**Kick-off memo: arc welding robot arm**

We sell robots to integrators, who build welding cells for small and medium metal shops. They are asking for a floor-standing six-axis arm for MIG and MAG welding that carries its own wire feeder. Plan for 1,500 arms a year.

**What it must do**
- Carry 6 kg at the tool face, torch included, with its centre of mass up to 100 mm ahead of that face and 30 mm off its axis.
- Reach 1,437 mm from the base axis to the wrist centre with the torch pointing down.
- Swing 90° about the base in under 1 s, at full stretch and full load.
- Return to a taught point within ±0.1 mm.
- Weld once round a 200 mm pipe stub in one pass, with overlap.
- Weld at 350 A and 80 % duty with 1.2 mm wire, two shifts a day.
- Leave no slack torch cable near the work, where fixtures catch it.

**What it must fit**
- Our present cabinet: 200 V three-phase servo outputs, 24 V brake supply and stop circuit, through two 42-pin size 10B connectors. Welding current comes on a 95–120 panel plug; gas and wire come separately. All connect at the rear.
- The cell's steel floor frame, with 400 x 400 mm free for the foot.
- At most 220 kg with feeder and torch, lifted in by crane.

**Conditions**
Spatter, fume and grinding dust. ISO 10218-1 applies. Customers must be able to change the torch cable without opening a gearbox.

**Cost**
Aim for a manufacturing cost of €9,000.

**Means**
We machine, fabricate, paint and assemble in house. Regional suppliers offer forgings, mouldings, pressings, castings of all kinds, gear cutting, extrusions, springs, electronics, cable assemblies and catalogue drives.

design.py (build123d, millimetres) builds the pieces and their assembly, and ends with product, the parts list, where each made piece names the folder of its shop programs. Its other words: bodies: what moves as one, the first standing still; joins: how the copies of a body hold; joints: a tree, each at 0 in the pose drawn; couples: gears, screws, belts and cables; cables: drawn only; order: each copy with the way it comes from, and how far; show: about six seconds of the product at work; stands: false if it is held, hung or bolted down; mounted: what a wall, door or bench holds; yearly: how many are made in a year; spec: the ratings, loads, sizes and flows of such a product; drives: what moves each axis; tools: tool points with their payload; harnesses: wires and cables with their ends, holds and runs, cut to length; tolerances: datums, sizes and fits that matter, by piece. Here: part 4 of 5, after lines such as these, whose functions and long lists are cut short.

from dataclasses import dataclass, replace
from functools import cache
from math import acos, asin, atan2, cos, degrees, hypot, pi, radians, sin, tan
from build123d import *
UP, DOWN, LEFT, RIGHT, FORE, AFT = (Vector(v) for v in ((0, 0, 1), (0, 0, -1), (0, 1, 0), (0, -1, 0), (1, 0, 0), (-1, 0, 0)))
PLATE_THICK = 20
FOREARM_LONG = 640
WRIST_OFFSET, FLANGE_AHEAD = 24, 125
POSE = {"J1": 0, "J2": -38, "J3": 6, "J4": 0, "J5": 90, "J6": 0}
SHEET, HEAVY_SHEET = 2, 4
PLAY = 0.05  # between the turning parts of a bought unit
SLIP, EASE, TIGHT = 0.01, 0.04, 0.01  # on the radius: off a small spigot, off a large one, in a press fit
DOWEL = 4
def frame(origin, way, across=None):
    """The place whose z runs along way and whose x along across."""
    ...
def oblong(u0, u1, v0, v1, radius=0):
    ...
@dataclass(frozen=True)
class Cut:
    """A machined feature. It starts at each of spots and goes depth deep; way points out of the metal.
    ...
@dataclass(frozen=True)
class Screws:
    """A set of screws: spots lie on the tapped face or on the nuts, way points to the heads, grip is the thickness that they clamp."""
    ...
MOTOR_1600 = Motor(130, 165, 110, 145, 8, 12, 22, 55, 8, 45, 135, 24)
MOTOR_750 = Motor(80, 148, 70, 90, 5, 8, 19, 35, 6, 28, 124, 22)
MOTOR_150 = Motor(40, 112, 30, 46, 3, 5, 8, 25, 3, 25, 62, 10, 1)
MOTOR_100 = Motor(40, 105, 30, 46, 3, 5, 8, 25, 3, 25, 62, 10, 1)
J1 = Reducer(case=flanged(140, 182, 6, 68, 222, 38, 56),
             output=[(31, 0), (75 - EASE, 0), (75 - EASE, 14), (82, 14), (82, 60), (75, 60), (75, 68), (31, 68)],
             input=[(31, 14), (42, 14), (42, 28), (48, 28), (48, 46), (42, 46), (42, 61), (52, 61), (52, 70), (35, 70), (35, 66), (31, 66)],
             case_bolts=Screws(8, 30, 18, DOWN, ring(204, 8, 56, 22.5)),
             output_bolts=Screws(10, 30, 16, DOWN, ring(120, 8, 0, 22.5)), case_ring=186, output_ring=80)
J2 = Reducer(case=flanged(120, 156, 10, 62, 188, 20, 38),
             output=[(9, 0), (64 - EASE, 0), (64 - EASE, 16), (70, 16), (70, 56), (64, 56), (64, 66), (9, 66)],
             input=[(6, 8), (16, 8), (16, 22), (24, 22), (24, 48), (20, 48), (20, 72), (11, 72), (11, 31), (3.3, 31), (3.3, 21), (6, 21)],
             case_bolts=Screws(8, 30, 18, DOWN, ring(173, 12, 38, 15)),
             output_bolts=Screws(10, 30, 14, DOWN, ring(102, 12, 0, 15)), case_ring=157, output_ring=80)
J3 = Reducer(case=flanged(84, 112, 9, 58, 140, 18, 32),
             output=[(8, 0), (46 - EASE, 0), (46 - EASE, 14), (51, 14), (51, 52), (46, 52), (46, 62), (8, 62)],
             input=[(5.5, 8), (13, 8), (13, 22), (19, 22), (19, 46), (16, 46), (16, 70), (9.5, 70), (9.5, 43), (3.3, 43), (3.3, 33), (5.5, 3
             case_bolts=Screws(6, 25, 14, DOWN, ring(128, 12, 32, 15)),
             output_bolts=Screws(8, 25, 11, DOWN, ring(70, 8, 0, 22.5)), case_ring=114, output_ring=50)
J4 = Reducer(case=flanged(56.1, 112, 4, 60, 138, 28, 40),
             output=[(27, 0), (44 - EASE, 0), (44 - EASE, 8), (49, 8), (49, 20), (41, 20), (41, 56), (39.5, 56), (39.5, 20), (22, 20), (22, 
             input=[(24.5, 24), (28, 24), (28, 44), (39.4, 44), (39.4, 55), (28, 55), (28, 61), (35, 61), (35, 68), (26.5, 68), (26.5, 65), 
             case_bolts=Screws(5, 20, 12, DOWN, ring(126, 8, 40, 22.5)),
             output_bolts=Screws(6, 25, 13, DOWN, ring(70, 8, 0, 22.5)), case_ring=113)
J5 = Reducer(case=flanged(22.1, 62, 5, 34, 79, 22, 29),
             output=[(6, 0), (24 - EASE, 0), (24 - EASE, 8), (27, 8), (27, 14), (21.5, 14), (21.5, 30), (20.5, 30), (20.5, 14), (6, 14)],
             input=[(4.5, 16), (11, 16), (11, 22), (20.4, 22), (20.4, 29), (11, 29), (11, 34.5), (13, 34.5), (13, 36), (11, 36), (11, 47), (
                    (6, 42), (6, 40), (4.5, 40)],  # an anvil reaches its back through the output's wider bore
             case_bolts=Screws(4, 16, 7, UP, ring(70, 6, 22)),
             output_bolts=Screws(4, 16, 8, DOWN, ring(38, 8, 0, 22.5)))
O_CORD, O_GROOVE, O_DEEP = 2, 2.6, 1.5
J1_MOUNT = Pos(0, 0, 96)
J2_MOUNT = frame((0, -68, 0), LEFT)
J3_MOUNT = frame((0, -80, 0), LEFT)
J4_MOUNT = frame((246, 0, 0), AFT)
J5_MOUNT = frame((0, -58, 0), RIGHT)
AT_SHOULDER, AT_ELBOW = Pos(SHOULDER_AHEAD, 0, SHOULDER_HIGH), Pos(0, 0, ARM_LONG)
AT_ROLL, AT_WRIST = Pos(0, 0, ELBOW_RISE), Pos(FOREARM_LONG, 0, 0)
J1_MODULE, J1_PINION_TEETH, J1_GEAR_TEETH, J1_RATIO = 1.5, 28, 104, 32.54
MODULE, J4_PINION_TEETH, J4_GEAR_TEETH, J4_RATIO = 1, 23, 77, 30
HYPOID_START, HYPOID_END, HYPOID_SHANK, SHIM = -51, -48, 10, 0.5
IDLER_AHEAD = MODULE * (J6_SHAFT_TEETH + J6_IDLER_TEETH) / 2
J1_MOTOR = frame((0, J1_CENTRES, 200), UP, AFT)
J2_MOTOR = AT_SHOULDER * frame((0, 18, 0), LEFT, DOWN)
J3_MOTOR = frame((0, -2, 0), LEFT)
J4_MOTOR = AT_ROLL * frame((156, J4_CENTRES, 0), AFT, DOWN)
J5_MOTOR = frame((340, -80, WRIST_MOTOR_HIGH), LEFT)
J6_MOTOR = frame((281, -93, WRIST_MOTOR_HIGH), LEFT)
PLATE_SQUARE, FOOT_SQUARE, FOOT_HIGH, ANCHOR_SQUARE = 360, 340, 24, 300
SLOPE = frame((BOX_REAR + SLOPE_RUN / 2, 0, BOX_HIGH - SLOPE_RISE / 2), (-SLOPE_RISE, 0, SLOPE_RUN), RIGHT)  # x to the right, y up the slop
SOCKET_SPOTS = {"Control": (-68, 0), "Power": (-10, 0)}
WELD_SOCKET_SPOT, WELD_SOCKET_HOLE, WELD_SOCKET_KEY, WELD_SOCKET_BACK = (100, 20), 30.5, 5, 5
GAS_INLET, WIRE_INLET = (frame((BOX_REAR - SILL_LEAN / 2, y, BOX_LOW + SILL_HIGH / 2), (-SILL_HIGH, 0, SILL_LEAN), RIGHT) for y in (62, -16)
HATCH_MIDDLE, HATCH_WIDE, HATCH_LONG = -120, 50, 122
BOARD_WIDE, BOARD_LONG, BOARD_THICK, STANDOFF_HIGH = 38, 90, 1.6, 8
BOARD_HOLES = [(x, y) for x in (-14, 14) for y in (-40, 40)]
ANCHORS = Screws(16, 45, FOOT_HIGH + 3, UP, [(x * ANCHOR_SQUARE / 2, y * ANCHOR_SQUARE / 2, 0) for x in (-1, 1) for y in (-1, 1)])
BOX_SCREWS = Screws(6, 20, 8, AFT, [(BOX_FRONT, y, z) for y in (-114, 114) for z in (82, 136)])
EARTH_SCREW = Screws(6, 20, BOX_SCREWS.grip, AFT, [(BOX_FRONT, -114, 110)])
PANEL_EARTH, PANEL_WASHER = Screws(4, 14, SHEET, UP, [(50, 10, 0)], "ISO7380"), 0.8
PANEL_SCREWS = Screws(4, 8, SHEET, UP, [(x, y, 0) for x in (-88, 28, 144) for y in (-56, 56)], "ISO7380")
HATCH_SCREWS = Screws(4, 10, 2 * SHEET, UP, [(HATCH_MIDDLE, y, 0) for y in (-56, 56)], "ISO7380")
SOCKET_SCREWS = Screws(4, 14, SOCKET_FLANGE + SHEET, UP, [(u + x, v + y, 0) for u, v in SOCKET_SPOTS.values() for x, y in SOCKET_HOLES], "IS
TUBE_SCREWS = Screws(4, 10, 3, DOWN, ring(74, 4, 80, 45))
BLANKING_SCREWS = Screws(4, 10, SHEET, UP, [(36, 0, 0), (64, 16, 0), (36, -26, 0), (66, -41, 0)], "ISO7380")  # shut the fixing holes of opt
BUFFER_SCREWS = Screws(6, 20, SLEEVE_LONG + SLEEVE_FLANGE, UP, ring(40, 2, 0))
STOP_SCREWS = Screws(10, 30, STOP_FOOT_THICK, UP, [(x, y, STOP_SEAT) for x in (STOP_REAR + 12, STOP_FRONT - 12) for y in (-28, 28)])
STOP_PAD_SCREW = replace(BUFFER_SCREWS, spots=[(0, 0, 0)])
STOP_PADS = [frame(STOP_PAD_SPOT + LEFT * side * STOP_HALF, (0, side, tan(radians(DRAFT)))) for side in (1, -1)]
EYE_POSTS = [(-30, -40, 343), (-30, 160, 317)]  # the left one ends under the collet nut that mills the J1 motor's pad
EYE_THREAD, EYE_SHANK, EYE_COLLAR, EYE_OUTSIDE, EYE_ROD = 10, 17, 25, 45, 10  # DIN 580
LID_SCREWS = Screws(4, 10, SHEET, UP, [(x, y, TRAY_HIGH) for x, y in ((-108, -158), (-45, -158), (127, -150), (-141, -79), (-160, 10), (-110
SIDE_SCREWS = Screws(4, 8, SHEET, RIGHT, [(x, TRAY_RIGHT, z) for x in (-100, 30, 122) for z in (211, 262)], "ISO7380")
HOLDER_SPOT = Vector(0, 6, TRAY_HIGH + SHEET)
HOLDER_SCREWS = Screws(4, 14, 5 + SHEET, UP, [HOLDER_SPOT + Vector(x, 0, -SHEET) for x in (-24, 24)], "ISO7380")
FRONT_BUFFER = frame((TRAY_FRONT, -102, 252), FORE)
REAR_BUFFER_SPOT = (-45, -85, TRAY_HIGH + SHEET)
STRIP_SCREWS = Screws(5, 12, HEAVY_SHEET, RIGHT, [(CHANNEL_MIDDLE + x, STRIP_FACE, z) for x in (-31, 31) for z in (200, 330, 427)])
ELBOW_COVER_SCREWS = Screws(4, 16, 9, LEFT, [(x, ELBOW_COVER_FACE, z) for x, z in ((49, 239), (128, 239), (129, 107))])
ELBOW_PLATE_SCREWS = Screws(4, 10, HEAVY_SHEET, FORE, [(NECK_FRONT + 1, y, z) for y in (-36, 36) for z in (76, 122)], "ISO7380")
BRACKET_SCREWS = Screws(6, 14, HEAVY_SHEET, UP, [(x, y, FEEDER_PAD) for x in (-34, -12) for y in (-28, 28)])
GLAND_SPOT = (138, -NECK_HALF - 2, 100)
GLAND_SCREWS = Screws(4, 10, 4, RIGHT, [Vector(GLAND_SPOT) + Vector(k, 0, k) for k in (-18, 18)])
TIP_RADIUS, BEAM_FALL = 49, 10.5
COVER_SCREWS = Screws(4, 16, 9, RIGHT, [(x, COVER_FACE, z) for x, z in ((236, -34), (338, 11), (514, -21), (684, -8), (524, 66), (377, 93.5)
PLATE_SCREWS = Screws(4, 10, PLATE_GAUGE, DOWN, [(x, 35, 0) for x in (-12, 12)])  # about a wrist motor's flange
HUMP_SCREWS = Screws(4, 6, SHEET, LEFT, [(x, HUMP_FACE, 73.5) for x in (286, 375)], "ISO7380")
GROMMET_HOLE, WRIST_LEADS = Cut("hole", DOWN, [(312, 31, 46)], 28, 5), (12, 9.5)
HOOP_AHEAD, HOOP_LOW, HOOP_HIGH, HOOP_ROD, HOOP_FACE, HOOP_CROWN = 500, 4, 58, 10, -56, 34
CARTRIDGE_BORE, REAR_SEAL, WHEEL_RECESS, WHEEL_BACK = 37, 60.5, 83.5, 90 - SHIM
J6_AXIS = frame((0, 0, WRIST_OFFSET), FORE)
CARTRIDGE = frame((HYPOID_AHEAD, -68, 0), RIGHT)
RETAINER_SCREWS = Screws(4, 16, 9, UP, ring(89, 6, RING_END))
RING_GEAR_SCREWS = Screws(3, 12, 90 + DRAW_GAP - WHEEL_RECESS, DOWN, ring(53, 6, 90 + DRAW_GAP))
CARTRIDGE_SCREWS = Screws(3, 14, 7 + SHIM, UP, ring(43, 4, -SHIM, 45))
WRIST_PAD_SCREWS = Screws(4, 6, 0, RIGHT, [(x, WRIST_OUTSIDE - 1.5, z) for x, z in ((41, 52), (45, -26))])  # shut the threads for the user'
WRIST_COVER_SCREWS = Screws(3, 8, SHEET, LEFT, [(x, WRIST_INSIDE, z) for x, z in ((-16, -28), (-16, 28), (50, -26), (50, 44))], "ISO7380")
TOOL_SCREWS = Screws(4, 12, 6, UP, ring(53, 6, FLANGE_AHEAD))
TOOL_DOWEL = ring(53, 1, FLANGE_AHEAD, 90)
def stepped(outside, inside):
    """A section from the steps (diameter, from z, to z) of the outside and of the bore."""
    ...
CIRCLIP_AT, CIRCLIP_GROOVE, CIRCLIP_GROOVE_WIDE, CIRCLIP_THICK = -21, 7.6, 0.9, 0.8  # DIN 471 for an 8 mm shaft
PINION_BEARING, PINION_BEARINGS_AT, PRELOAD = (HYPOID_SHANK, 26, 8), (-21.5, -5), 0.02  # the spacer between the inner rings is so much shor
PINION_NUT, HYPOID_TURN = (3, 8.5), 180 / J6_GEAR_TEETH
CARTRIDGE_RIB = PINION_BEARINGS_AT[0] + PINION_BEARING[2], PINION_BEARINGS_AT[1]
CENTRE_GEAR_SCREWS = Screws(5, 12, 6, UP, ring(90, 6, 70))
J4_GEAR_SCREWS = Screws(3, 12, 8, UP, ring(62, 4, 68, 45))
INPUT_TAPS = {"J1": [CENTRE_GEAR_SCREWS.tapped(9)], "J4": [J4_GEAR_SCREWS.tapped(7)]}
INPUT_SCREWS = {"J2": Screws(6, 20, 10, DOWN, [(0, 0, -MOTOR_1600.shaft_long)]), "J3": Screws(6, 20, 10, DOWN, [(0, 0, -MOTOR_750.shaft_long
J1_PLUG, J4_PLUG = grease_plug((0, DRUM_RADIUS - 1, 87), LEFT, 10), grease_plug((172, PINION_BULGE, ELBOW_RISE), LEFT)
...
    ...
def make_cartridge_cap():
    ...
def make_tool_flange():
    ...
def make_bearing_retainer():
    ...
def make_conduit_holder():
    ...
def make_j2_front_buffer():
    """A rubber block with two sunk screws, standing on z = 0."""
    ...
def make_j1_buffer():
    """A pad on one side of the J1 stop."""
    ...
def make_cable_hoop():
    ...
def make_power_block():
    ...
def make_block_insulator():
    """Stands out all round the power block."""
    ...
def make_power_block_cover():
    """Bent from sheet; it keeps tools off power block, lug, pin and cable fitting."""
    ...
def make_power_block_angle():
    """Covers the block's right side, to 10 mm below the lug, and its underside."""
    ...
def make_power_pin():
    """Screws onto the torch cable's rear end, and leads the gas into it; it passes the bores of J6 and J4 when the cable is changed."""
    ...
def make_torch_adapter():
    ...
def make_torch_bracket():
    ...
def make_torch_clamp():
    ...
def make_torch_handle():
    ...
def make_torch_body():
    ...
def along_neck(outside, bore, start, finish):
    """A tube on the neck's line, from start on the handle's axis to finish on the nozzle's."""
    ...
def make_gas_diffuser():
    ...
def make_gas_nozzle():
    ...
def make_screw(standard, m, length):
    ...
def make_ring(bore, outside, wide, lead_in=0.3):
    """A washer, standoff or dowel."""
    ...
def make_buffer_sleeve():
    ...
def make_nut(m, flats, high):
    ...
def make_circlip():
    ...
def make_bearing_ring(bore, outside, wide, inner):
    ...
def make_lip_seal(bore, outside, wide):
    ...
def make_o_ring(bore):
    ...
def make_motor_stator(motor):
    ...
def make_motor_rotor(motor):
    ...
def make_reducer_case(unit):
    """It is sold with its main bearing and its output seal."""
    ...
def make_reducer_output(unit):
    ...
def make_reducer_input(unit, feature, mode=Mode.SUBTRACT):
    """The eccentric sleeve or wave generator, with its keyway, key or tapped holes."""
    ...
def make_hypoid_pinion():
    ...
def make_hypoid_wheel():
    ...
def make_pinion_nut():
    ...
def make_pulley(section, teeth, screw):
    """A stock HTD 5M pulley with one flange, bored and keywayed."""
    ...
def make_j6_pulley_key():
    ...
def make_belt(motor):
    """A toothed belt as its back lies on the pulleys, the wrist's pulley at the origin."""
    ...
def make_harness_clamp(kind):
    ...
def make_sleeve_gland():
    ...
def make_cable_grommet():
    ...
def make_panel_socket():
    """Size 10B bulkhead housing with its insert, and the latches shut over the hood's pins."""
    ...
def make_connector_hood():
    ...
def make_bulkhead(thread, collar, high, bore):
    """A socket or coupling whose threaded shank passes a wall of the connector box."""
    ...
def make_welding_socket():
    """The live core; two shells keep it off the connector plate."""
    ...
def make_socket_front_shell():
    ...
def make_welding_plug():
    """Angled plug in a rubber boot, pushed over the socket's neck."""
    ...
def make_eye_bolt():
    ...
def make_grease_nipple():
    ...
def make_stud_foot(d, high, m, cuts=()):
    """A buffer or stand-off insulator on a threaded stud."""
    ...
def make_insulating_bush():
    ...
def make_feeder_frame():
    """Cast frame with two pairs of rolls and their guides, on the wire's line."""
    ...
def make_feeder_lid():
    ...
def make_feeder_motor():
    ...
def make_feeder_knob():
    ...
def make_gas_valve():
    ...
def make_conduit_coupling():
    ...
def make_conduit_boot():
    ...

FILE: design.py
def make_shock_sensor():
    with BuildPart() as sensor:
        add(pad("z", SENSOR_LOW, CLAMP_LOW, oblong(44, 132, -CLAMP_HALF, CLAMP_HALF, 4)))
        add(pad("y", -TORCH_BRACKET_HALF - 1, -28, oblong(76, 130, -66, -46, 2)))
        add(cutters([SENSOR_SCREWS.tapped(), CLAMP_SCREWS.tapped()]), mode=Mode.SUBTRACT)
        for way, (hole, slot) in ((DOWN, SENSOR_DOWELS), (UP, HANDLE_DOWELS)):  # each face takes its dowels in a hole and a slot
            add(cutters([Cut("ream", way, [hole], DOWEL, 6),
                         Cut("pocket", way, [slot], depth=6, corners=oblong(slot[0] - 3, slot[0] + 3, -DOWEL / 2, DOWEL / 2, DOWEL / 2))]), mode=Mode.SUBTRACT)
    return sensor.part


def make_cable_fitting():
    """Crimped on each end of the torch cable."""
    with BuildPart() as fitting:
        add(make_nut(GAS_WAY, 21, FITTING_LONG))
        revolve(outline(oblong(GAS_WAY / 2, CABLE_THREAD / 2, -FITTING_LONG, 0)), Axis.Z)
    return fitting.part


def make_swivel_housing():
    """A rotary union for current, gas and wire, with two slip rings for the shock sensor: J6 turns without twisting the torch cable."""
    return turned(stepped([(35.8, SWIVEL_REAR, BODY_REAR), (CABLE_THREAD, BODY_REAR, BODY_REAR + 10)], [(PIN_HEAD + 2 * PLAY, SWIVEL_REAR, 30), (30, 30, 110), (GAS_WAY, 110, BODY_REAR + 10)]))


def make_swivel_spindle():
    return turned(stepped([(PIN_HEAD, 0, 30 + PLAY), (30 - 2 * PLAY, 30 + PLAY, 110 - PLAY)], [(CABLE_THREAD, 0, 12), (GAS_WAY, 12, 110 - PLAY)]))


def make_neck_conductor():
    """The copper core of the swan neck: a plug with a flat behind, the diffuser's thread in front."""
    with BuildPart() as core:
        add(along_neck(NECK_CORE, GAS_WAY, NECK_FROM, NECK_NOSE[0]))
        add(NOZZLE_AXIS * barrel((0, 0, 0), UP, stepped([(NECK_SLEEVE, *NECK_NOSE)], [(DIFFUSER_THREAD, *NECK_NOSE)])))
        add(pad("z", -NECK_CORE, -NECK_FLAT, oblong(NECK_FROM + 2, BODY_FRONT - 6, -NECK_CORE, NECK_CORE)), mode=Mode.SUBTRACT)
    return core.part


def make_neck_insulation():
    """Lies between core and jacket, and fills the handle's mouth."""
    with BuildPart() as sleeve:
        add(along_neck(NECK_SLEEVE, NECK_CORE, BODY_FRONT, NECK_NOSE[0]))
        add(barrel((0, 0, 0), FORE, oblong(NECK_CORE / 2 + 0.5, 12 - EASE, BODY_FRONT, HANDLE_FRONT)))
        add(NOZZLE_AXIS * barrel((0, 0, 0), UP, oblong(NECK_CORE / 2 + 0.5, 8.4, NOZZLE_SEAT[3][1], NECK_NOSE[0])))
    return sleeve.part


def make_torch_neck():
    """The steel jacket, which carries no current."""
    return along_neck(NECK_TUBE, NECK_SLEEVE, HANDLE_FRONT, NOZZLE_SEAT[-2][1])


def make_nozzle_insulator():
    """A ceramic sleeve between the live nose and the nozzle."""
    with BuildPart() as sleeve:
        revolve(outline(oblong(NECK_SLEEVE / 2 + PLAY, 8.4, NECK_NOSE[0], 100)), Axis.Z)
    return sleeve.part


def make_contact_tip():
    return turned([(0.7, TIP_FROM), (3, TIP_FROM), (3, 115), (4, 115), (4, 138), (2.5, 147), (0.7, 147)])


def make_neck_liner():
    """Leads the wire from the swivel to the tip; it comes out with the neck."""
    return along_neck(LINER, LINER_BORE, BODY_WALL[0], TIP_FROM)


# ---- Where everything stands

BASE = Pos(0, 0, PLATE_THICK)
TURRET = BASE * Rot(0, 0, POSE["J1"])
ARM = TURRET * AT_SHOULDER * Rot(0, POSE["J2"], 0)
ELBOW = ARM * AT_ELBOW * Rot(0, POSE["J3"], 0)
FEEDER = ELBOW * AT_ROLL
FOREARM = FEEDER * Rot(POSE["J4"], 0, 0)
WRIST = FOREARM * AT_WRIST * Rot(0, POSE["J5"], 0)
TOOL = WRIST * Pos(FLANGE_AHEAD, 0, WRIST_OFFSET) * Rot(POSE["J6"], 0, 0)
PANEL = BASE * SLOPE
BOARD = PANEL * Pos(HATCH_MIDDLE, 0, 2 * SHEET - STANDOFF_HIGH) * Rot(0, 180, 0)
AXIS_1, AXIS_2, AXIS_3, AXIS_4, AXIS_5, AXIS_6 = BASE * J1_MOUNT, ARM * J2_MOUNT, ARM * J3_IN_ARM, FOREARM * J4_MOUNT, WRIST * J5_MOUNT, WRIST * J6_AXIS
IDLER, HYPOID = WRIST * Pos(IDLER_AHEAD, 0, 0) * J5_MOUNT, WRIST * CARTRIDGE
HYPOID_SHAFT = HYPOID * Rot(0, 0, HYPOID_TURN)
WELD_SOCKET = PANEL * Pos(*WELD_SOCKET_SPOT, SHEET)
J5_INPUT = FOREARM * J5_IN_FOREARM * Rot(0, 0, 180 - BEAM_FALL)
TORCH, TORCH_END = TOOL * frame((0, 0, 0), FORE), TOOL * NOZZLE_AXIS
FEEDER_INLET, FEEDER_OUTLET = FEEDER * frame((FEEDER_REAR, 0, 0), AFT), FEEDER * frame((0, 0, 0), FORE)
CABLE_REAR, CABLE_FRONT = FEEDER_OUTLET * Pos(0, 0, PIN_LONG), TORCH * frame((0, 0, 0), DOWN)

# Joint: motor, the body that carries it, its place, and how far its shaft is turned for the teeth to mesh
MOTORS = {"J1": (MOTOR_750, "turret", TURRET * J1_MOTOR, 180 / J1_PINION_TEETH), "J2": (MOTOR_1600, "turret", TURRET * J2_MOTOR, 0),
          "J3": (MOTOR_750, "elbow", ELBOW * J3_MOTOR, 0), "J4": (MOTOR_150, "elbow", ELBOW * J4_MOTOR, 90 / J4_PINION_TEETH),
          "J5": (MOTOR_100, "forearm", FOREARM * J5_MOTOR, 0), "J6": (MOTOR_100, "forearm", FOREARM * J6_MOTOR, 0)}
SHAFT = {joint: place * Rot(0, 0, turn) for joint, (_, _, place, turn) in MOTORS.items()}
# Joint: reducer, then body and place of its case, of its output and of its input
REDUCERS = {"J1": (J1, ("turret", TURRET * J1_MOUNT), ("base", AXIS_1), ("J1 input", AXIS_1)),
            "J2": (J2, ("turret", TURRET * J2_IN_TURRET), ("lower arm", AXIS_2), ("J2 rotor", SHAFT["J2"] * Pos(0, 0, J2_MOUNT.position.Y - J2_MOTOR.position.Y))),
            "J3": (J3, ("elbow", ELBOW * J3_MOUNT), ("lower arm", AXIS_3), ("J3 rotor", SHAFT["J3"] * Pos(0, 0, J3_MOUNT.position.Y - J3_MOTOR.position.Y))),
            "J4": (J4, ("elbow", ELBOW * J4_IN_ELBOW), ("forearm", AXIS_4), ("J4 input", AXIS_4)),
            "J5": (J5, ("forearm", FOREARM * J5_IN_FOREARM), ("wrist", AXIS_5), ("J5 input", J5_INPUT))}
# Name: what is bought, bore, outside, width, place, body of the inner and of the outer ring
BEARINGS = {"Centre gear bearing": ("ball bearing 6814 C3", 70, 90, 10, AXIS_1 * Pos(0, 0, 84), "J1 input", "turret"),
            "J6 shaft bearing": ("BEARING 688", 8, 16, 5, AXIS_5 * Pos(0, 0, -5), "J6 shaft", "wrist"),
            "J6 pulley bearing": ("BEARING 688", 8, 16, 5, AXIS_5 * Pos(0, 0, 42), "J6 shaft", "J5 input"),
            "Idler bearing": ("BEARING 608", 8, 22, 7, IDLER * Pos(0, 0, -20), "wrist", "J6 idler"),
            **{f"Pinion {side} bearing": ("angular contact bearing 7000 A, paired back to back", *PINION_BEARING, HYPOID * Pos(0, 0, z), "J6 pinion", "wrist")
               for side, z in zip(("front", "rear"), PINION_BEARINGS_AT)},
            "J6 bearing": ("crossed roller bearing 60 x 76 x 8", 60, 76, 8, AXIS_6 * Pos(0, 0, 90), "flange", "wrist")}
# Name: bore, outside, width, body, place of its back
LIP_SEALS = {"J1 lip seal": (60, 75, 8, "turret", AXIS_1 * frame((0, 0, 104), DOWN)), "J4 lip seal": (44, 55, 6, "elbow", AXIS_4 * frame((0, 0, 88), DOWN)),
             "J6 rear lip seal": (46, 54, 4, "wrist", AXIS_6 * Pos(0, 0, REAR_SEAL)), "J6 front lip seal": (65, 75, 7, "wrist", AXIS_6 * frame((0, 0, 116), DOWN)),
             "J6 shaft lip seal": (8, 12, 3, "wrist", AXIS_5 * frame((0, 0, 3.5), DOWN))}
# Name: bore, body, place of its groove
O_RINGS = {**{f"{joint} case O-ring": (unit.case_ring, body, place * Pos(0, 0, unit.case_bolts.spots[0][2] - O_DEEP)) for joint, (unit, (body, place), _, _) in REDUCERS.items() if unit.case_ring},
           **{f"{joint} output O-ring": (unit.output_ring, *output) for joint, (unit, _, output, _) in REDUCERS.items() if unit.output_ring},
           "J1 tube O-ring": (60, "base", AXIS_1 * Pos(0, 0, -16))}
# Name: what is bought, place, thread, collar, height, bore
BULKHEADS = {"Gas inlet": ("bulkhead gas coupling, 6 mm hose", BASE * GAS_INLET, 12, 18, 14, 4), "Wire inlet": ("bulkhead coupling for wire conduit, insulated", BASE * WIRE_INLET, 20, 30, 22, 13)}
SCREWS = {
    "Anchor bolt": (ANCHORS, "base", BASE), "Box screw": (BOX_SCREWS, "base", BASE), "Earth stud": (EARTH_SCREW, "base", BASE * Pos(AFT * 1.6)),
    "Panel screw": (PANEL_SCREWS, "base", PANEL), "Panel earth stud": (PANEL_EARTH, "base", PANEL),
    "Battery cover screw": (HATCH_SCREWS, "base", PANEL), "Socket screw": (SOCKET_SCREWS, "base", PANEL), "Tube screw": (TUBE_SCREWS, "base", BASE),

    "Board screw": (Screws(3, 8, BOARD_THICK, UP, [(x, y, 0) for x, y in BOARD_HOLES], "ISO7380"), "base", BOARD), "Blanking screw": (BLANKING_SCREWS, "base", PANEL),
    "J1 stop bolt": (STOP_SCREWS, "base", BASE), **{f"J1 {side} buffer screw": (STOP_PAD_SCREW, "base", BASE * place) for side, place in zip(("left", "right"), STOP_PADS)},
    "Centre gear screw": (CENTRE_GEAR_SCREWS, "J1 input", AXIS_1), "J1 pinion set screw": (J1_PINION_SCREW, "J1 rotor", SHAFT["J1"]),
    "Lid screw": (LID_SCREWS, "turret", TURRET), "Side plate screw": (SIDE_SCREWS, "turret", TURRET), "Holder screw": (HOLDER_SCREWS, "turret", TURRET),
    "J2 buffer screw": (BUFFER_SCREWS, "turret", TURRET * FRONT_BUFFER), "Shoulder clamp screw": (clamp_screws("Shoulder clamp"), "turret", TURRET),
    "Strip screw": (STRIP_SCREWS, "lower arm", ARM), "Arm clamp screw": (clamp_screws("Arm clamp"), "lower arm", ARM), "Weld clamp screw": (clamp_screws("Arm weld clamp"), "lower arm", ARM),
    "Shoulder cap screw": (cap_screws("shoulder"), "lower arm", ARM * SHOULDER_CAP_SEAT), "Elbow cap screw": (cap_screws("elbow"), "lower arm", ARM * ELBOW_CAP_SEAT),
    "Elbow cover screw": (ELBOW_COVER_SCREWS, "elbow", ELBOW), "Elbow plate screw": (ELBOW_PLATE_SCREWS, "elbow", ELBOW), "Gland screw": (GLAND_SCREWS, "elbow", ELBOW),
    "Feeder bracket screw": (BRACKET_SCREWS, "elbow", ELBOW), "Feeder screw": (FEEDER_SCREWS, "elbow", ELBOW),
    "Power block screw": (POWER_BLOCK_SCREWS, "elbow", FEEDER), "Lug screw": (LUG_SCREW, "elbow", FEEDER), "Power pin set screw": (PIN_SCREW, "elbow", FEEDER),
    "Feed motor screw": (FEED_MOTOR_SCREWS, "elbow", FEEDER), "Feeder lid screw": (FEEDER_LID_SCREW, "elbow", FEEDER), "Block cover screw": (BLOCK_COVER_SCREWS, "elbow", FEEDER), "Valve screw": (VALVE_SCREWS, "elbow", FEEDER),
    "J4 gear screw": (J4_GEAR_SCREWS, "J4 input", AXIS_4), "J4 pinion set screw": (J4_PINION_SCREW, "J4 rotor", SHAFT["J4"]),
    "Hump plate screw": (HUMP_SCREWS, "forearm", FOREARM), "Forearm cover screw": (COVER_SCREWS, "forearm", FOREARM * Pos(0, -GASKET_FITTED, 0)),
    "J5 pulley set screw": (J5_PULLEY_SCREW, "J5 input", J5_INPUT), "J6 pulley set screw": (J6_PULLEY_SCREW, "J6 shaft", AXIS_5),
    "Wrist cover screw": (WRIST_COVER_SCREWS, "wrist", WRIST), "Cartridge screw": (CARTRIDGE_SCREWS, "wrist", HYPOID), "Retainer screw": (RETAINER_SCREWS, "wrist", AXIS_6),
    "Wrist pad bolt": (WRIST_PAD_SCREWS, "wrist", WRIST), **{f"Wrist grease {name} plug": (plug, "wrist", WRIST) for name, plug in WRIST_PLUGS.items()},
    "Hypoid wheel screw": (RING_GEAR_SCREWS, "flange", AXIS_6), "Adapter screw": (TOOL_SCREWS, "flange", AXIS_6), "Neck set screw": (NECK_SCREWS, "flange", TOOL),
    "Torch bracket screw": (TORCH_BRACKET_SCREWS, "flange", TOOL), "Sensor screw": (SENSOR_SCREWS, "flange", TOOL), "Torch clamp screw": (CLAMP_SCREWS, "flange", TOOL),
    "J1 grease plug": (J1_PLUG, "base", BASE), "J2 grease plug": (J2_PLUG, "lower arm", ARM), "J3 grease plug": (J3_PLUG, "lower arm", ARM), "J4 grease plug": (J4_PLUG, "elbow", ELBOW),
    **{f"{joint} case bolt": (unit.case_bolts, *case) for joint, (unit, case, _, _) in REDUCERS.items()},
    **{f"{joint} output bolt": (unit.output_bolts, *output) for joint, (unit, _, output, _) in REDUCERS.items()},
    **{f"{joint} motor screw": (motor.screws(length), body, place) for (joint, (motor, body, place, _)), length in zip(MOTORS.items(), (16, 20, 16, 10, 8, 8))},
    **{f"{joint} input screw": (screw, f"{joint} rotor", SHAFT[joint]) for joint, screw in INPUT_SCREWS.items()},
    **{f"{joint} plate screw": (PLATE_SCREWS, "forearm", SHAFT[joint]) for joint in ("J5", "J6")},
    **{f"{joint} motor set screw": (MOTOR_PULLEY_SCREW, f"{joint} rotor", SHAFT[joint]) for joint in ("J5", "J6")}}


def belt_place(motor):
    x, y, z = motor.position
    return FOREARM * frame((FOREARM_LONG, y - 15.5, 0), RIGHT, (x - FOREARM_LONG, 0, z))


def clamp_places(kind, link):
    return [link * frame(middle, along, foot) for middle, along, foot in CLAMPS[kind]]


LAYOUT = [  # piece, body, places
    ("Base plate", "base", BASE), ("Base", "base", BASE), ("Connector box", "base", BASE), ("Earth lock washer", "base", *EARTH_SCREW.places(BASE)),
    ("Connector plate", "base", PANEL), ("Battery cover", "base", PANEL),
    *[(f"Panel earth {part}", "base", PANEL * frame(PANEL_EARTH.above(-under)[0], DOWN)) for part, under in (("lock washer", 0), ("nut", PANEL_WASHER))],
    ("Battery board", "base", BOARD), ("Board standoff", "base", *[BOARD * Pos(x, y, -STANDOFF_HIGH) for x, y in BOARD_HOLES]),
    ("Anchor washer", "base", *[BASE * Pos(spot) for spot in ANCHORS.above(FOOT_HIGH)]), ("J1 cable tube", "base", AXIS_1), ("J1 stop", "base", BASE),
    *[(f"{name} {part}", "base", PANEL * Pos(*spot, SHEET)) for name, spot in SOCKET_SPOTS.items() for part in ("socket", "hood")],
    *[(name, "base", place) for name, (_, place, *_) in BULKHEADS.items()], *[(name, "base", WELD_SOCKET) for name in ("Welding socket", "Socket front shell", "Welding plug")],
    *[(name, "base", PANEL * frame((*WELD_SOCKET_SPOT, -under), DOWN)) for name, under in (("Socket rear shell", 0), ("Welding socket nut", WELD_SOCKET_BACK))],
    ("Socket nut", "base", *[PANEL * frame(spot, DOWN) for spot in SOCKET_SCREWS.spots]), ("Blanking nut", "base", *[PANEL * frame(spot, DOWN) for spot in BLANKING_SCREWS.spots]),
    *[(name, "base", *[BASE * place for place in STOP_PADS]) for name in ("J1 buffer", "J1 buffer sleeve")], *[(kind, "base", *clamp_places(kind, BASE)) for kind in ("Base clamp", "Base weld clamp")],
    ("Turret", "turret", TURRET), ("Turret lid", "turret", TURRET), ("Turret side plate", "turret", TURRET), ("Conduit holder", "turret", TURRET * Pos(HOLDER_SPOT)),
    ("Holder nut", "turret", *[TURRET * frame(spot, DOWN) for spot in HOLDER_SCREWS.spots]), ("J2 buffer sleeve", "turret", *[TURRET * FRONT_BUFFER * Pos(spot) for spot in BUFFER_SCREWS.spots]),
    ("J2 front buffer", "turret", TURRET * FRONT_BUFFER), ("J2 rear buffer", "turret", TURRET * Pos(REAR_BUFFER_SPOT)),
    ("Eye bolt", "turret", *[TURRET * Pos(x, y, z + EYE_OUTSIDE / 2) for x, y, z in EYE_POSTS]), ("Turret grease nipple", "turret", *[TURRET * frame(c.spots[0], c.way) for c in TURRET_NIPPLES]),
    *[(kind, "turret", *clamp_places(kind, TURRET)) for kind in (*TRAY_CLAMPS, "J2 lead clamp", "Shoulder clamp")],
    ("Centre gear", "J1 input", AXIS_1), ("J1 pinion", "J1 rotor", SHAFT["J1"]),
    ("Lower arm", "lower arm", ARM), ("Guide strip", "lower arm", ARM), ("Shoulder cap", "lower arm", ARM * SHOULDER_CAP_SEAT), ("Elbow cap", "lower arm", ARM * ELBOW_CAP_SEAT),
    *[(kind, "lower arm", *clamp_places(kind, ARM)) for kind in ("Arm clamp", "Arm weld clamp")],
    *[(name, "elbow", ELBOW) for name in ("Elbow housing", "Elbow cover", "Elbow plate", "Feeder bracket")],
    ("Sleeve gland", "elbow", ELBOW * Pos(GLAND_SPOT)), ("Elbow grease nipple", "elbow", *[ELBOW * frame(c.spots[0], c.way) for c in ELBOW_NIPPLES]),
    *[(name, "elbow", FEEDER) for name in ("Feeder frame", "Feeder lid", "Feeder motor", "Gas valve", "Power block", "Block insulator", "Power block angle", "Power block cover")], ("Power pin", "elbow", FEEDER_OUTLET),
    ("Feeder knob", "elbow", *[FEEDER * Pos(spot) for spot in KNOB_SPOTS]), ("Insulating bush", "elbow", *[FEEDER * frame(spot, FORE) for spot in POWER_BLOCK_SCREWS.spots]),
    ("Conduit coupling", "elbow", FEEDER_INLET), ("Conduit boot", "elbow", FEEDER_INLET * Pos(0, 0, 36)), ("Lug washer", "elbow", FEEDER * Pos(LUG_SCREW.spots[0])),
    ("Feeder insulator", "elbow", *[ELBOW * frame((x, y, FEEDER_LOW), DOWN) for x, y, _ in FEEDER_SCREWS.spots]),
    ("J4 gear", "J4 input", AXIS_4), ("J4 pinion", "J4 rotor", SHAFT["J4"]),
    ("Forearm", "forearm", FOREARM), ("Forearm gasket", "forearm", FOREARM), ("Forearm cover", "forearm", FOREARM * Pos(0, -GASKET_FITTED, 0)), ("J4 cable tube", "forearm", AXIS_4),
    ("Hump plate", "forearm", FOREARM), ("Cable grommet", "forearm", FOREARM * frame(GROMMET_HOLE.spots[0], DOWN)),
    ("Motor plate", "forearm", SHAFT["J5"], SHAFT["J6"]), ("J5 belt", "forearm", belt_place(J5_MOTOR)), ("J6 belt", "forearm", belt_place(J6_MOTOR)),
    ("Cable hoop", "forearm", FOREARM * Pos(HOOP_AHEAD, 0, 0)), ("Hoop outer nut", "forearm", *[FOREARM * frame(spot, LEFT) for spot in HOOP_HOLES.spots]),
    ("Hoop inner nut", "forearm", *[FOREARM * frame(spot, RIGHT) * Pos(0, 0, HOOP_HOLES.depth) for spot in HOOP_HOLES.spots]),
    ("Motor pulley", "J5 rotor", SHAFT["J5"]), ("Motor pulley", "J6 rotor", SHAFT["J6"]), ("J5 pulley", "J5 input", J5_INPUT), *[(name, "J6 shaft", AXIS_5) for name in ("J6 pulley", "J6 pulley key", "J6 shaft")],
    ("Wrist body", "wrist", WRIST), ("Wrist cover", "wrist", WRIST), ("Idler pin", "wrist", IDLER), ("Idler circlip", "wrist", IDLER * Pos(0, 0, CIRCLIP_AT)), ("J6 idler", "J6 idler", IDLER),
    ("Bearing cartridge", "wrist", HYPOID), ("Cartridge cap", "wrist", HYPOID), ("Pinion shim", "wrist", HYPOID), ("Bearing retainer", "wrist", AXIS_6),
    *[(name, "J6 pinion", HYPOID_SHAFT) for name in ("J6 gear", "Hypoid pinion", "Pinion nut")], ("Pinion spacer", "J6 pinion", HYPOID * Pos(0, 0, CARTRIDGE_RIB[0] + PRELOAD / 2)),
    ("Tool flange", "flange", AXIS_6), ("Hypoid wheel", "flange", AXIS_6), ("Wheel shim", "flange", AXIS_6), ("Flange dowel", "flange", AXIS_6 * Pos(TOOL_DOWEL[0]) * Pos(0, 0, -5)),
    *[(name, "flange", TORCH) for name in ("Torch adapter", "Torch handle", "Torch body", "Swivel housing")], ("Swivel spindle", "wrist", TORCH),  # the cable holds it still
    ("Front cable fitting", "wrist", CABLE_FRONT), ("Rear cable fitting", "elbow", CABLE_REAR),
    *[(f"{name} dowel", "flange", *[TOOL * frame(spot, way) * Pos(0, 0, -sunk) for spot in spots])
      for name, spots, way, sunk in (("Bracket", BRACKET_DOWELS, FORE, 5), ("Sensor", SENSOR_DOWELS, UP, 5), ("Handle", HANDLE_DOWELS, UP, 4))],
    *[(name, "flange", TOOL) for name in ("Torch bracket", "Shock sensor", "Torch clamp", "Neck conductor", "Neck insulation", "Torch neck", "Neck liner")],
    *[(name, "flange", TORCH_END) for name in ("Nozzle seat", "Gas diffuser", "Nozzle insulator", "Gas nozzle", "Contact tip")],
    *[(f"{joint} motor", body, place) for joint, (_, body, place, _) in MOTORS.items()], *[(f"{joint} rotor", f"{joint} rotor", place) for joint, place in SHAFT.items()],
    *[(f"{joint} reducer {part}", *where) for joint, (_, *wheres) in REDUCERS.items() for part, where in zip(("case", "output", "input"), wheres)],
    *[(name, body, place * Pos(0, 0, O_DEEP / 2)) for name, (_, body, place) in O_RINGS.items()],
    *[(f"{name} {part}", body, place) for name, (*_, place, inner, outer) in BEARINGS.items() for part, body in (("inner", inner), ("outer", outer))],
    *[(name, body, place) for name, (*_, body, place) in LIP_SEALS.items()],
    *[(name, body, *screws.places(place)) for name, (screws, body, place) in SCREWS.items()]]
COPIES = {}  # piece: (body, place) of each copy
for name, body, *places in LAYOUT:
    COPIES.setdefault(name, []).extend((body, place) for place in places)


def placed(name, piece):
    return [place * piece for _, place in COPIES[name]]


def screwed(name):
    screws = SCREWS[name][0]
    return placed(name, make_screw(screws.standard, screws.m, screws.length))


if __name__ == "__main__":
    assembly = Compound(children=[
        *placed("Base plate", make_base_plate()),  # Base plate
        *placed("Base", make_base()),  # Base
        *placed("Connector box", make_connector_box()),  # Connector box
        *placed("Earth lock washer", make_ring(6.4, 12, 1.6, 0)),  # Earth lock washer
        *placed("Connector plate", make_connector_plate()),  # Connector plate
        *placed("Battery cover", make_battery_cover()),  # Battery cover
        *placed("Panel earth lock washer", make_ring(4.3, 8, PANEL_WASHER, 0)),  # Panel earth lock washer
        *placed("Panel earth nut", make_nut(4, 7, 5)),  # Panel earth nut
        *placed("Battery board", make_battery_board()),  # Battery board
        *placed("Board standoff", make_ring(3, 4.2, STANDOFF_HIGH, 0)),  # Board standoff
        *placed("Anchor washer", make_ring(17, 30, 3, 0)),  # Anchor washer
        *placed("J1 cable tube", make_j1_cable_tube()),  # J1 cable tube
        *placed("J1 stop", make_j1_stop()),  # J1 stop
        *placed("J1 buffer", make_j1_buffer()),  # J1 buffer
        *placed("Control socket", make_panel_socket()),  # Control socket
        *placed("Control hood", make_connector_hood()),  # Control hood
        *placed("Power socket", make_panel_socket()),  # Power socket
        *placed("Power hood", make_connector_hood()),  # Power hood
        *placed("Welding socket", make_welding_socket()),  # Welding socket
        *placed("Socket front shell", make_socket_front_shell()),  # Socket front shell
        *placed("Socket rear shell", make_ring(20.1, 42, WELD_SOCKET_BACK)),  # Socket rear shell
        *placed("Gas inlet", make_bulkhead(*BULKHEADS["Gas inlet"][2:])),  # Gas inlet
        *placed("Wire inlet", make_bulkhead(*BULKHEADS["Wire inlet"][2:])),  # Wire inlet
        *placed("Welding socket nut", make_nut(20, 27, 5)),  # Welding socket nut
        *placed("Socket nut", make_nut(4, 7, 5)),  # Socket nut
        *placed("Blanking nut", make_nut(4, 7, 5)),  # Blanking nut
        *placed("J1 buffer sleeve", make_buffer_sleeve()),  # J1 buffer sleeve
        *placed("Welding plug", make_welding_plug()),  # Welding plug
        *placed("Base clamp", make_harness_clamp("Base clamp")),  # Base clamp
        *placed("Base weld clamp", make_harness_clamp("Base weld clamp")),  # Base weld clamp
        *placed("Turret", make_turret()),  # Turret
        *placed("Turret lid", make_turret_lid()),  # Turret lid
        *placed("Turret side plate", make_turret_side_plate()),  # Turret side plate
        *placed("Conduit holder", make_conduit_holder()),  # Conduit holder
        *placed("Holder nut", make_nut(4, 7, 5)),  # Holder nut
        *placed("J2 buffer sleeve", make_buffer_sleeve()),  # J2 buffer sleeve
        *placed("J2 front buffer", make_j2_front_buffer()),  # J2 front buffer
        *placed("J2 rear buffer", make_stud_foot(25, 22, 8)),  # J2 rear buffer
        *placed("Eye bolt", make_eye_bolt()),  # Eye bolt
        *placed("Turret grease nipple", make_grease_nipple()),  # Turret grease nipple
        *placed("Turret clamp", make_harness_clamp("Turret clamp")),  # Turret clamp
        *placed("Turret weld clamp", make_harness_clamp("Turret weld clamp")),  # Turret weld clamp
        *placed("Tray weld clamp", make_harness_clamp("Tray weld clamp")),  # Tray weld clamp
        *placed("Trunk clamp", make_harness_clamp("Trunk clamp")),  # Trunk clamp
        *placed("J2 lead clamp", make_harness_clamp("J2 lead clamp")),  # J2 lead clamp
        *placed("Shoulder clamp", make_harness_clamp("Shoulder clamp")),  # Shoulder clamp
        *placed("Centre gear", make_centre_gear()),  # Centre gear
        *placed("J1 pinion", make_j1_pinion()),  # J1 pinion
        *placed("Lower arm", make_lower_arm()),  # Lower arm
        *placed("Guide strip", make_guide_strip()),  # Guide strip
        *placed("Shoulder cap", make_shoulder_cap()),  # Shoulder cap
        *placed("Elbow cap", make_elbow_cap()),  # Elbow cap
        *placed("Arm clamp", make_harness_clamp("Arm clamp")),  # Arm clamp
        *placed("Arm weld clamp", make_harness_clamp("Arm weld clamp")),  # Arm weld clamp
        *placed("Elbow housing", make_elbow_housing()),  # Elbow housing
        *placed("Elbow cover", make_elbow_cover()),  # Elbow cover
        *placed("Elbow plate", make_elbow_plate()),  # Elbow plate
        *placed("Feeder bracket", make_feeder_bracket()),  # Feeder bracket
        *placed("Sleeve gland", make_sleeve_gland()),  # Sleeve gland
        *placed("Elbow grease nipple", make_grease_nipple()),  # Elbow grease nipple
        *placed("Feeder frame", make_feeder_frame()),  # Feeder frame
        *placed("Feeder lid", make_feeder_lid()),  # Feeder lid
        *placed("Feeder motor", make_feeder_motor()),  # Feeder motor
        *placed("Gas valve", make_gas_valve()),  # Gas valve
        *placed("Power block", make_power_block()),  # Power block
        *placed("Block insulator", make_block_insulator()),  # Block insulator
        *placed("Power block angle", make_power_block_angle()),  # Power block angle
        *placed("Power block cover", make_power_block_cover()),  # Power block cover
        *placed("Insulating bush", make_insulating_bush()),  # Insulating bush
        *placed("Feeder knob", make_feeder_knob()),  # Feeder knob
        *placed("Power pin", make_power_pin()),  # Power pin
        *placed("Conduit coupling", make_conduit_coupling()),  # Conduit coupling
        *placed("Conduit boot", make_conduit_boot()),  # Conduit boot
        *placed("Lug washer", make_ring(10.5, 20, 2, 0)),  # Lug washer
        *placed("Feeder insulator", make_stud_foot(16, INSULATOR_HIGH, 6, [INSULATOR_TAP])),  # Feeder insulator
        *placed("J4 gear", make_j4_gear()),  # J4 gear
        *placed("J4 pinion", make_j4_pinion()),  # J4 pinion
        *placed("Forearm", make_forearm()),  # Forearm
        *placed("Forearm gasket", make_forearm_gasket()),  # Forearm gasket
        *placed("Forearm cover", make_forearm_cover()),  # Forearm cover
        *placed("J4 cable tube", make_j4_cable_tube()),  # J4 cable tube
        *placed("Hump plate", make_hump_plate()),  # Hump plate
        *placed("Cable grommet", make_cable_grommet()),  # Cable grommet
        *placed("Motor plate", make_motor_plate()),  # Motor plate
        *placed("J5 belt", make_belt(J5_MOTOR)),  # J5 belt
        *placed("J6 belt", make_belt(J6_MOTOR)),  # J6 belt
        *placed("Cable hoop", make_cable_hoop()),  # Cable hoop
        *placed("Hoop outer nut", make_nut(HOOP_ROD, 16, 5)),  # Hoop outer nut
        *placed("Hoop inner nut", make_nut(HOOP_ROD, 16, 5)),  # Hoop inner nut
        *placed("Motor pulley", make_pulley(*PULLEYS["Motor pulley"])),  # Motor pulley
        *placed("J5 pulley", make_pulley(*PULLEYS["J5 pulley"])),  # J5 pulley
        *placed("J6 pulley", make_pulley(*PULLEYS["J6 pulley"])),  # J6 pulley
        *placed("J6 pulley key", make_j6_pulley_key()),  # J6 pulley key
        *placed("J6 shaft", make_j6_shaft()),  # J6 shaft
        *placed("Wrist body", make_wrist_body()),  # Wrist body
        *placed("Wrist cover", make_wrist_cover()),  # Wrist cover
        *placed("Idler pin", make_idler_pin()),  # Idler pin
        *placed("Idler circlip", make_circlip()),  # Idler circlip
        *placed("J6 idler", make_j6_idler()),  # J6 idler
        *placed("Bearing cartridge", make_bearing_cartridge()),  # Bearing cartridge
        *placed("Cartridge cap", make_cartridge_cap()),  # Cartridge cap
        *placed("Bearing retainer", make_bearing_retainer()),  # Bearing retainer
        *placed("J6 gear", make_j6_gear()),  # J6 gear
        *placed("Hypoid pinion", make_hypoid_pinion()),  # Hypoid pinion
        *placed("Pinion spacer", make_ring(HYPOID_SHANK + 0.05, 14, CARTRIDGE_RIB[1] - CARTRIDGE_RIB[0] - PRELOAD, 0)),  # Pinion spacer
        *placed("Pinion nut", make_pinion_nut()),  # Pinion nut
        *placed("Pinion shim", make_pinion_shim()),  # Pinion shim
        *placed("Wheel shim", make_wheel_shim()),  # Wheel shim
        *placed("Tool flange", make_tool_flange()),  # Tool flange
        *placed("Hypoid wheel", make_hypoid_wheel()),  # Hypoid wheel
        *placed("Flange dowel", make_ring(0, DOWEL, 10)),  # Flange dowel
        *placed("Bracket dowel", make_ring(0, DOWEL, 10)),  # Bracket dowel
        *placed("Sensor dowel", make_ring(0, DOWEL, 10)),  # Sensor dowel
        *placed("Handle dowel", make_ring(0, DOWEL, 16)),  # Handle dowel
        *placed("Torch adapter", make_torch_adapter()),  # Torch adapter
        *placed("Torch handle", make_torch_handle()),  # Torch handle
        *placed("Torch body", make_torch_body()),  # Torch body
        *placed("Torch bracket", make_torch_bracket()),  # Torch bracket
        *placed("Shock sensor", make_shock_sensor()),  # Shock sensor
        *placed("Torch clamp", make_torch_clamp()),  # Torch clamp
        *placed("Swivel housing", make_swivel_housing()),  # Swivel housing
        *placed("Swivel spindle", make_swivel_spindle()),  # Swivel spindle
        *placed("Front cable fitting", make_cable_fitting()),  # Front cable fitting
        *placed("Rear cable fitting", make_cable_fitting()),  # Rear cable fitting
        *placed("Neck conductor", make_neck_conductor()),  # Neck conductor
        *placed("Neck insulation", make_neck_insulation()),  # Neck insulation
        *placed("Torch neck", make_torch_neck()),  # Torch neck
        *placed("Nozzle seat", turned(NOZZLE_SEAT)),  # Nozzle seat
        *placed("Neck liner", make_neck_liner()),  # Neck liner
        *placed("Gas diffuser", make_gas_diffuser()),  # Gas diffuser
        *placed("Nozzle insulator", make_nozzle_insulator()),  # Nozzle insulator
        *placed("Gas nozzle", make_gas_nozzle()),  # Gas nozzle
        *placed("Contact tip", make_contact_tip()),  # Contact tip
        *placed("J1 motor", make_motor_stator(MOTOR_750)),  # J1 motor
        *placed("J2 motor", make_motor_stator(MOTOR_1600)),  # J2 motor
        *placed("J3 motor", make_motor_stator(MOTOR_750)),  # J3 motor
        *placed("J4 motor", make_motor_stator(MOTOR_150)),  # J4 motor
        *placed("J5 motor", make_motor_stator(MOTOR_100)),  # J5 motor
        *placed("J6 motor", make_motor_stator(MOTOR_100)),  # J6 motor
        *placed("J1 rotor", make_motor_rotor(MOTOR_750)),  # J1 rotor
        *placed("J2 rotor", make_motor_rotor(MOTOR_1600)),  # J2 rotor
        *placed("J3 rotor", make_motor_rotor(MOTOR_750)),  # J3 rotor
        *placed("J4 rotor", make_motor_rotor(MOTOR_150)),  # J4 rotor
        *placed("J5 rotor", make_motor_rotor(MOTOR_100)),  # J5 rotor
        *placed("J6 rotor", make_motor_rotor(MOTOR_100)),  # J6 rotor
        *placed("J1 reducer case", make_reducer_case(J1)),  # J1 reducer case
        *placed("J1 reducer output", make_reducer_output(J1)),  # J1 reducer output
        *placed("J1 reducer input", make_reducer_input(J1, cutters(INPUT_TAPS["J1"]))),  # J1 reducer input
        *placed("J2 reducer case", make_reducer_case(J2)),  # J2 reducer case
        *placed("J2 reducer output", make_reducer_output(J2)),  # J2 reducer output
        *placed("J2 reducer input", make_reducer_input(J2, key_on(MOTOR_1600.shaft, MOTOR_1600.key, 31, 72, PLAY))),  # J2 reducer input
        *placed("J3 reducer case", make_reducer_case(J3)),  # J3 reducer case
        *placed("J3 reducer output", make_reducer_output(J3)),  # J3 reducer output
        *placed("J3 reducer input", make_reducer_input(J3, key_on(MOTOR_750.shaft, MOTOR_750.key, 43, 70, PLAY))),  # J3 reducer input
        *placed("J4 reducer case", make_reducer_case(J4)),  # J4 reducer case

        *placed("J4 reducer output", make_reducer_output(J4)),  # J4 reducer output
        *placed("J4 reducer input", make_reducer_input(J4, cutters(INPUT_TAPS["J4"]))),  # J4 reducer input
        *placed("J5 reducer case", make_reducer_case(J5)),  # J5 reducer case
        *placed("J5 reducer output", make_reducer_output(J5)),  # J5 reducer output
        *placed("J5 reducer input", make_reducer_input(J5, key_on(22, WRIST_KEY, 36.5, 42.5), Mode.ADD)),  # J5 reducer input
        *placed("J1 case O-ring", make_o_ring(O_RINGS["J1 case O-ring"][0])),  # J1 case O-ring
        *placed("J2 case O-ring", make_o_ring(O_RINGS["J2 case O-ring"][0])),  # J2 case O-ring
        *placed("J3 case O-ring", make_o_ring(O_RINGS["J3 case O-ring"][0])),  # J3 case O-ring
        *placed("J4 case O-ring", make_o_ring(O_RINGS["J4 case O-ring"][0])),  # J4 case O-ring
        *placed("J1 output O-ring", make_o_ring(O_RINGS["J1 output O-ring"][0])),  # J1 output O-ring
        *placed("J2 output O-ring", make_o_ring(O_RINGS["J2 output O-ring"][0])),  # J2 output O-ring
        *placed("J3 output O-ring", make_o_ring(O_RINGS["J3 output O-ring"][0])),  # J3 output O-ring
        *placed("J1 tube O-ring", make_o_ring(O_RINGS["J1 tube O-ring"][0])),  # J1 tube O-ring
        *placed("Centre gear bearing inner", make_bearing_ring(*BEARINGS["Centre gear bearing"][1:4], inner=True)),  # Centre gear bearing inner
        *placed("Centre gear bearing outer", make_bearing_ring(*BEARINGS["Centre gear bearing"][1:4], inner=False)),  # Centre gear bearing outer
        *placed("J6 shaft bearing inner", make_bearing_ring(*BEARINGS["J6 shaft bearing"][1:4], inner=True)),  # J6 shaft bearing inner
        *placed("J6 shaft bearing outer", make_bearing_ring(*BEARINGS["J6 shaft bearing"][1:4], inner=False)),  # J6 shaft bearing outer
        *placed("J6 pulley bearing inner", make_bearing_ring(*BEARINGS["J6 pulley bearing"][1:4], inner=True)),  # J6 pulley bearing inner
        *placed("J6 pulley bearing outer", make_bearing_ring(*BEARINGS["J6 pulley bearing"][1:4], inner=False)),  # J6 pulley bearing outer
        *placed("Idler bearing inner", make_bearing_ring(*BEARINGS["Idler bearing"][1:4], inner=True)),  # Idler bearing inner
        *placed("Idler bearing outer", make_bearing_ring(*BEARINGS["Idler bearing"][1:4], inner=False)),  # Idler bearing outer
        *placed("Pinion front bearing inner", make_bearing_ring(*BEARINGS["Pinion front bearing"][1:4], inner=True)),  # Pinion front bearing inner
        *placed("Pinion front bearing outer", make_bearing_ring(*BEARINGS["Pinion front bearing"][1:4], inner=False)),  # Pinion front bearing outer
        *placed("Pinion rear bearing inner", make_bearing_ring(*BEARINGS["Pinion rear bearing"][1:4], inner=True)),  # Pinion rear bearing inner
        *placed("Pinion rear bearing outer", make_bearing_ring(*BEARINGS["Pinion rear bearing"][1:4], inner=False)),  # Pinion rear bearing outer
        *placed("J6 bearing inner", make_bearing_ring(*BEARINGS["J6 bearing"][1:4], inner=True)),  # J6 bearing inner
        *placed("J6 bearing outer", make_bearing_ring(*BEARINGS["J6 bearing"][1:4], inner=False)),  # J6 bearing outer
        *placed("J1 lip seal", make_lip_seal(*LIP_SEALS["J1 lip seal"][:3])),  # J1 lip seal
        *placed("J4 lip seal", make_lip_seal(*LIP_SEALS["J4 lip seal"][:3])),  # J4 lip seal
        *placed("J6 rear lip seal", make_lip_seal(*LIP_SEALS["J6 rear lip seal"][:3])),  # J6 rear lip seal
        *placed("J6 front lip seal", make_lip_seal(*LIP_SEALS["J6 front lip seal"][:3])),  # J6 front lip seal
        *placed("J6 shaft lip seal", make_lip_seal(*LIP_SEALS["J6 shaft lip seal"][:3])),  # J6 shaft lip seal
        *screwed("Anchor bolt"),  # Anchor bolt
        *screwed("Box screw"),  # Box screw
        *screwed("Earth stud"),  # Earth stud
        *screwed("Panel screw"),  # Panel screw
        *screwed("Panel earth stud"),  # Panel earth stud
        *screwed("Battery cover screw"),  # Battery cover screw
        *screwed("Socket screw"),  # Socket screw
        *screwed("Tube screw"),  # Tube screw
        *screwed("Board screw"),  # Board screw
        *screwed("Blanking screw"),  # Blanking screw
        *screwed("J1 stop bolt"),  # J1 stop bolt
        *screwed("J1 left buffer screw"),  # J1 left buffer screw
        *screwed("J1 right buffer screw"),  # J1 right buffer screw
        *screwed("Centre gear screw"),  # Centre gear screw
        *screwed("J1 pinion set screw"),  # J1 pinion set screw
        *screwed("Lid screw"),  # Lid screw
        *screwed("Side plate screw"),  # Side plate screw
        *screwed("Holder screw"),  # Holder screw
        *screwed("J2 buffer screw"),  # J2 buffer screw
        *screwed("Shoulder clamp screw"),  # Shoulder clamp screw
        *screwed("Strip screw"),  # Strip screw
        *screwed("Arm clamp screw"),  # Arm clamp screw
        *screwed("Weld clamp screw"),  # Weld clamp screw
        *screwed("Shoulder cap screw"),  # Shoulder cap screw
        *screwed("Elbow cap screw"),  # Elbow cap screw
        *screwed("Elbow cover screw"),  # Elbow cover screw
        *screwed("Elbow plate screw"),  # Elbow plate screw
        *screwed("Gland screw"),  # Gland screw
        *screwed("Feeder bracket screw"),  # Feeder bracket screw
        *screwed("Feeder screw"),  # Feeder screw
        *screwed("Power block screw"),  # Power block screw
        *screwed("Lug screw"),  # Lug screw
        *screwed("Power pin set screw"),  # Power pin set screw
        *screwed("Feed motor screw"),  # Feed motor screw
        *screwed("Feeder lid screw"),  # Feeder lid screw
        *screwed("Block cover screw"),  # Block cover screw
        *screwed("Valve screw"),  # Valve screw
        *screwed("J4 gear screw"),  # J4 gear screw
        *screwed("J4 pinion set screw"),  # J4 pinion set screw
        *screwed("Hump plate screw"),  # Hump plate screw
        *screwed("Forearm cover screw"),  # Forearm cover screw
        *screwed("J5 pulley set screw"),  # J5 pulley set screw
        *screwed("J6 pulley set screw"),  # J6 pulley set screw
        *screwed("Wrist cover screw"),  # Wrist cover screw
        *screwed("Cartridge screw"),  # Cartridge screw
        *screwed("Retainer screw"),  # Retainer screw
        *screwed("Wrist pad bolt"),  # Wrist pad bolt
        *screwed("Wrist grease inlet plug"),  # Wrist grease inlet plug
        *screwed("Wrist grease outlet plug"),  # Wrist grease outlet plug
        *screwed("Neck set screw"),  # Neck set screw
        *screwed("Hypoid wheel screw"),  # Hypoid wheel screw
        *screwed("Adapter screw"),  # Adapter screw
        *screwed("Torch bracket screw"),  # Torch bracket screw
        *screwed("Sensor screw"),  # Sensor screw
        *screwed("Torch clamp screw"),  # Torch clamp screw
        *screwed("J1 grease plug"),  # J1 grease plug
        *screwed("J2 grease plug"),  # J2 grease plug
        *screwed("J3 grease plug"),  # J3 grease plug
        *screwed("J4 grease plug"),  # J4 grease plug
        *screwed("J1 case bolt"),  # J1 case bolt
        *screwed("J2 case bolt"),  # J2 case bolt
        *screwed("J3 case bolt"),  # J3 case bolt
        *screwed("J4 case bolt"),  # J4 case bolt
        *screwed("J5 case bolt"),  # J5 case bolt
        *screwed("J1 output bolt"),  # J1 output bolt
        *screwed("J2 output bolt"),  # J2 output bolt
        *screwed("J3 output bolt"),  # J3 output bolt
        *screwed("J4 output bolt"),  # J4 output bolt
        *screwed("J5 output bolt"),  # J5 output bolt
        *screwed("J1 motor screw"),  # J1 motor screw
        *screwed("J2 motor screw"),  # J2 motor screw
        *screwed("J3 motor screw"),  # J3 motor screw
        *screwed("J4 motor screw"),  # J4 motor screw
        *screwed("J5 motor screw"),  # J5 motor screw
        *screwed("J6 motor screw"),  # J6 motor screw
        *screwed("J2 input screw"),  # J2 input screw
        *screwed("J3 input screw"),  # J3 input screw
        *screwed("J5 plate screw"),  # J5 plate screw
        *screwed("J6 plate screw"),  # J6 plate screw
        *screwed("J5 motor set screw"),  # J5 motor set screw
        *screwed("J6 motor set screw"),  # J6 motor set screw
    ])

# ---- The product

WHITE, GREY, BLACK = "#e6e8f0 paint", "#55535e paint", "#1c1c1e paint"
ALLOY, BAR, GEAR_STEEL, SHEET_STEEL = "aluminium A356", "aluminium 6061-T6", "case-hardening steel 16MnCr5", "steel DC01"
# The foundry heat treats lower arm, elbow housing, forearm and wrist body to T6 before they are machined
MADE = [  # material, finish, pieces
    ("mild steel S235", GREY, "Base plate"), ("cast iron", GREY, "Base"), ("ductile iron", GREY, "Turret"), (ALLOY, GREY, "Connector box"),
    (ALLOY, WHITE, "Lower arm", "Shoulder cap", "Elbow cap", "Elbow housing", "Elbow cover", "Forearm", "Forearm cover", "Wrist body"),
    (SHEET_STEEL, GREY, "Connector plate", "Battery cover", "Turret lid", "Turret side plate"),
    (SHEET_STEEL, WHITE, "Hump plate", "Wrist cover"), (SHEET_STEEL, "zinc steel", "Motor plate"),
    ("mild steel S235", WHITE, "Guide strip", "Elbow plate", "Feeder bracket"), ("structural steel S355", WHITE, "Cable hoop"),
    (GEAR_STEEL, "steel", "Centre gear", "J1 pinion", "J4 gear", "J4 pinion", "J6 shaft", "J6 idler", "J6 gear"),
    ("steel C45", "blackened steel", "J1 cable tube", "J4 cable tube", "Idler pin", "Tool flange"),
    ("alloy steel 42CrMo4", "blackened steel", "J1 stop"), ("stainless steel 304", "steel", "Pinion shim", "Wheel shim"),
    (BAR, "aluminium", "Torch adapter", "Torch bracket"), (BAR, WHITE, "Bearing cartridge", "Cartridge cap", "Bearing retainer"),
    ("aluminium 6063-T6", BLACK, "Torch clamp"), ("acetal (POM)", "black plastic", "Conduit holder"), ("phenolic laminate", "black plastic", "Torch handle", "Block insulator"),
    ("PC", "black plastic", "Power block angle", "Power block cover"),
    ("brass C360", "brass", "Power block", "Power pin", "Torch body"), ("copper", "copper", "Gas diffuser"), ("copper", "nickel", "Gas nozzle"),
    ("rubber NBR", "black rubber", "J1 buffer", "J2 front buffer", "Forearm gasket"), ("FR4", "green plastic", "Battery board")]
MOTOR_NAMES = {MOTOR_1600: ("AC servo motor 200 V 1600 W 5.1 N m, 24 V brake 8 N m, absolute encoder, shaft seal", 6600, 1600),
               MOTOR_750: ("AC servo motor 200 V 750 W 2.4 N m, 24 V brake 2.5 N m, absolute encoder, shaft seal", 2550, 550),
               MOTOR_150: ("AC servo motor 200 V 150 W 0.48 N m, 24 V brake 0.48 N m, absolute encoder, shaft seal", 660, 140),
               MOTOR_100: ("AC servo motor 200 V 100 W 0.32 N m, 24 V brake 0.32 N m, absolute encoder, shaft seal", 570, 110)}  # with grams of stator and rotor
REDUCER_NAMES = {"J1": ("hollow cycloidal reducer RV-50C, 32.54:1, 490 N m, with main bearings", 5200, 7300, 2100),
                 "J2": ("cycloidal reducer RV-60N, 121:1, 600 N m, with main bearings", 2700, 5600, 600),
                 "J3": ("cycloidal reducer RV-25N, 121:1, 245 N m, with main bearings", 1150, 2250, 400),
                 "J4": ("hollow strain wave reducer size 32, 30:1, with crossed roller bearing", 1700, 600, 500),
                 "J5": ("hollow strain wave reducer size 17, 50:1, with crossed roller bearing", 380, 190, 110)}  # with grams of case, output and input
HYPOID_NAME = "high-ratio hypoid gear set 2:44, case hardened, lapped pair"
NECK_NAME = "insulated robot torch neck, 45 degrees, air cooled, 350 A, plug-in with O-ring"
SWIVEL_NAME = "rotary power union for a MIG torch, 400 A, with gas passage and two slip rings"
WELD_SOCKET_NAME = "welding panel socket 95-120, 400 A, with keyed insulating shells"
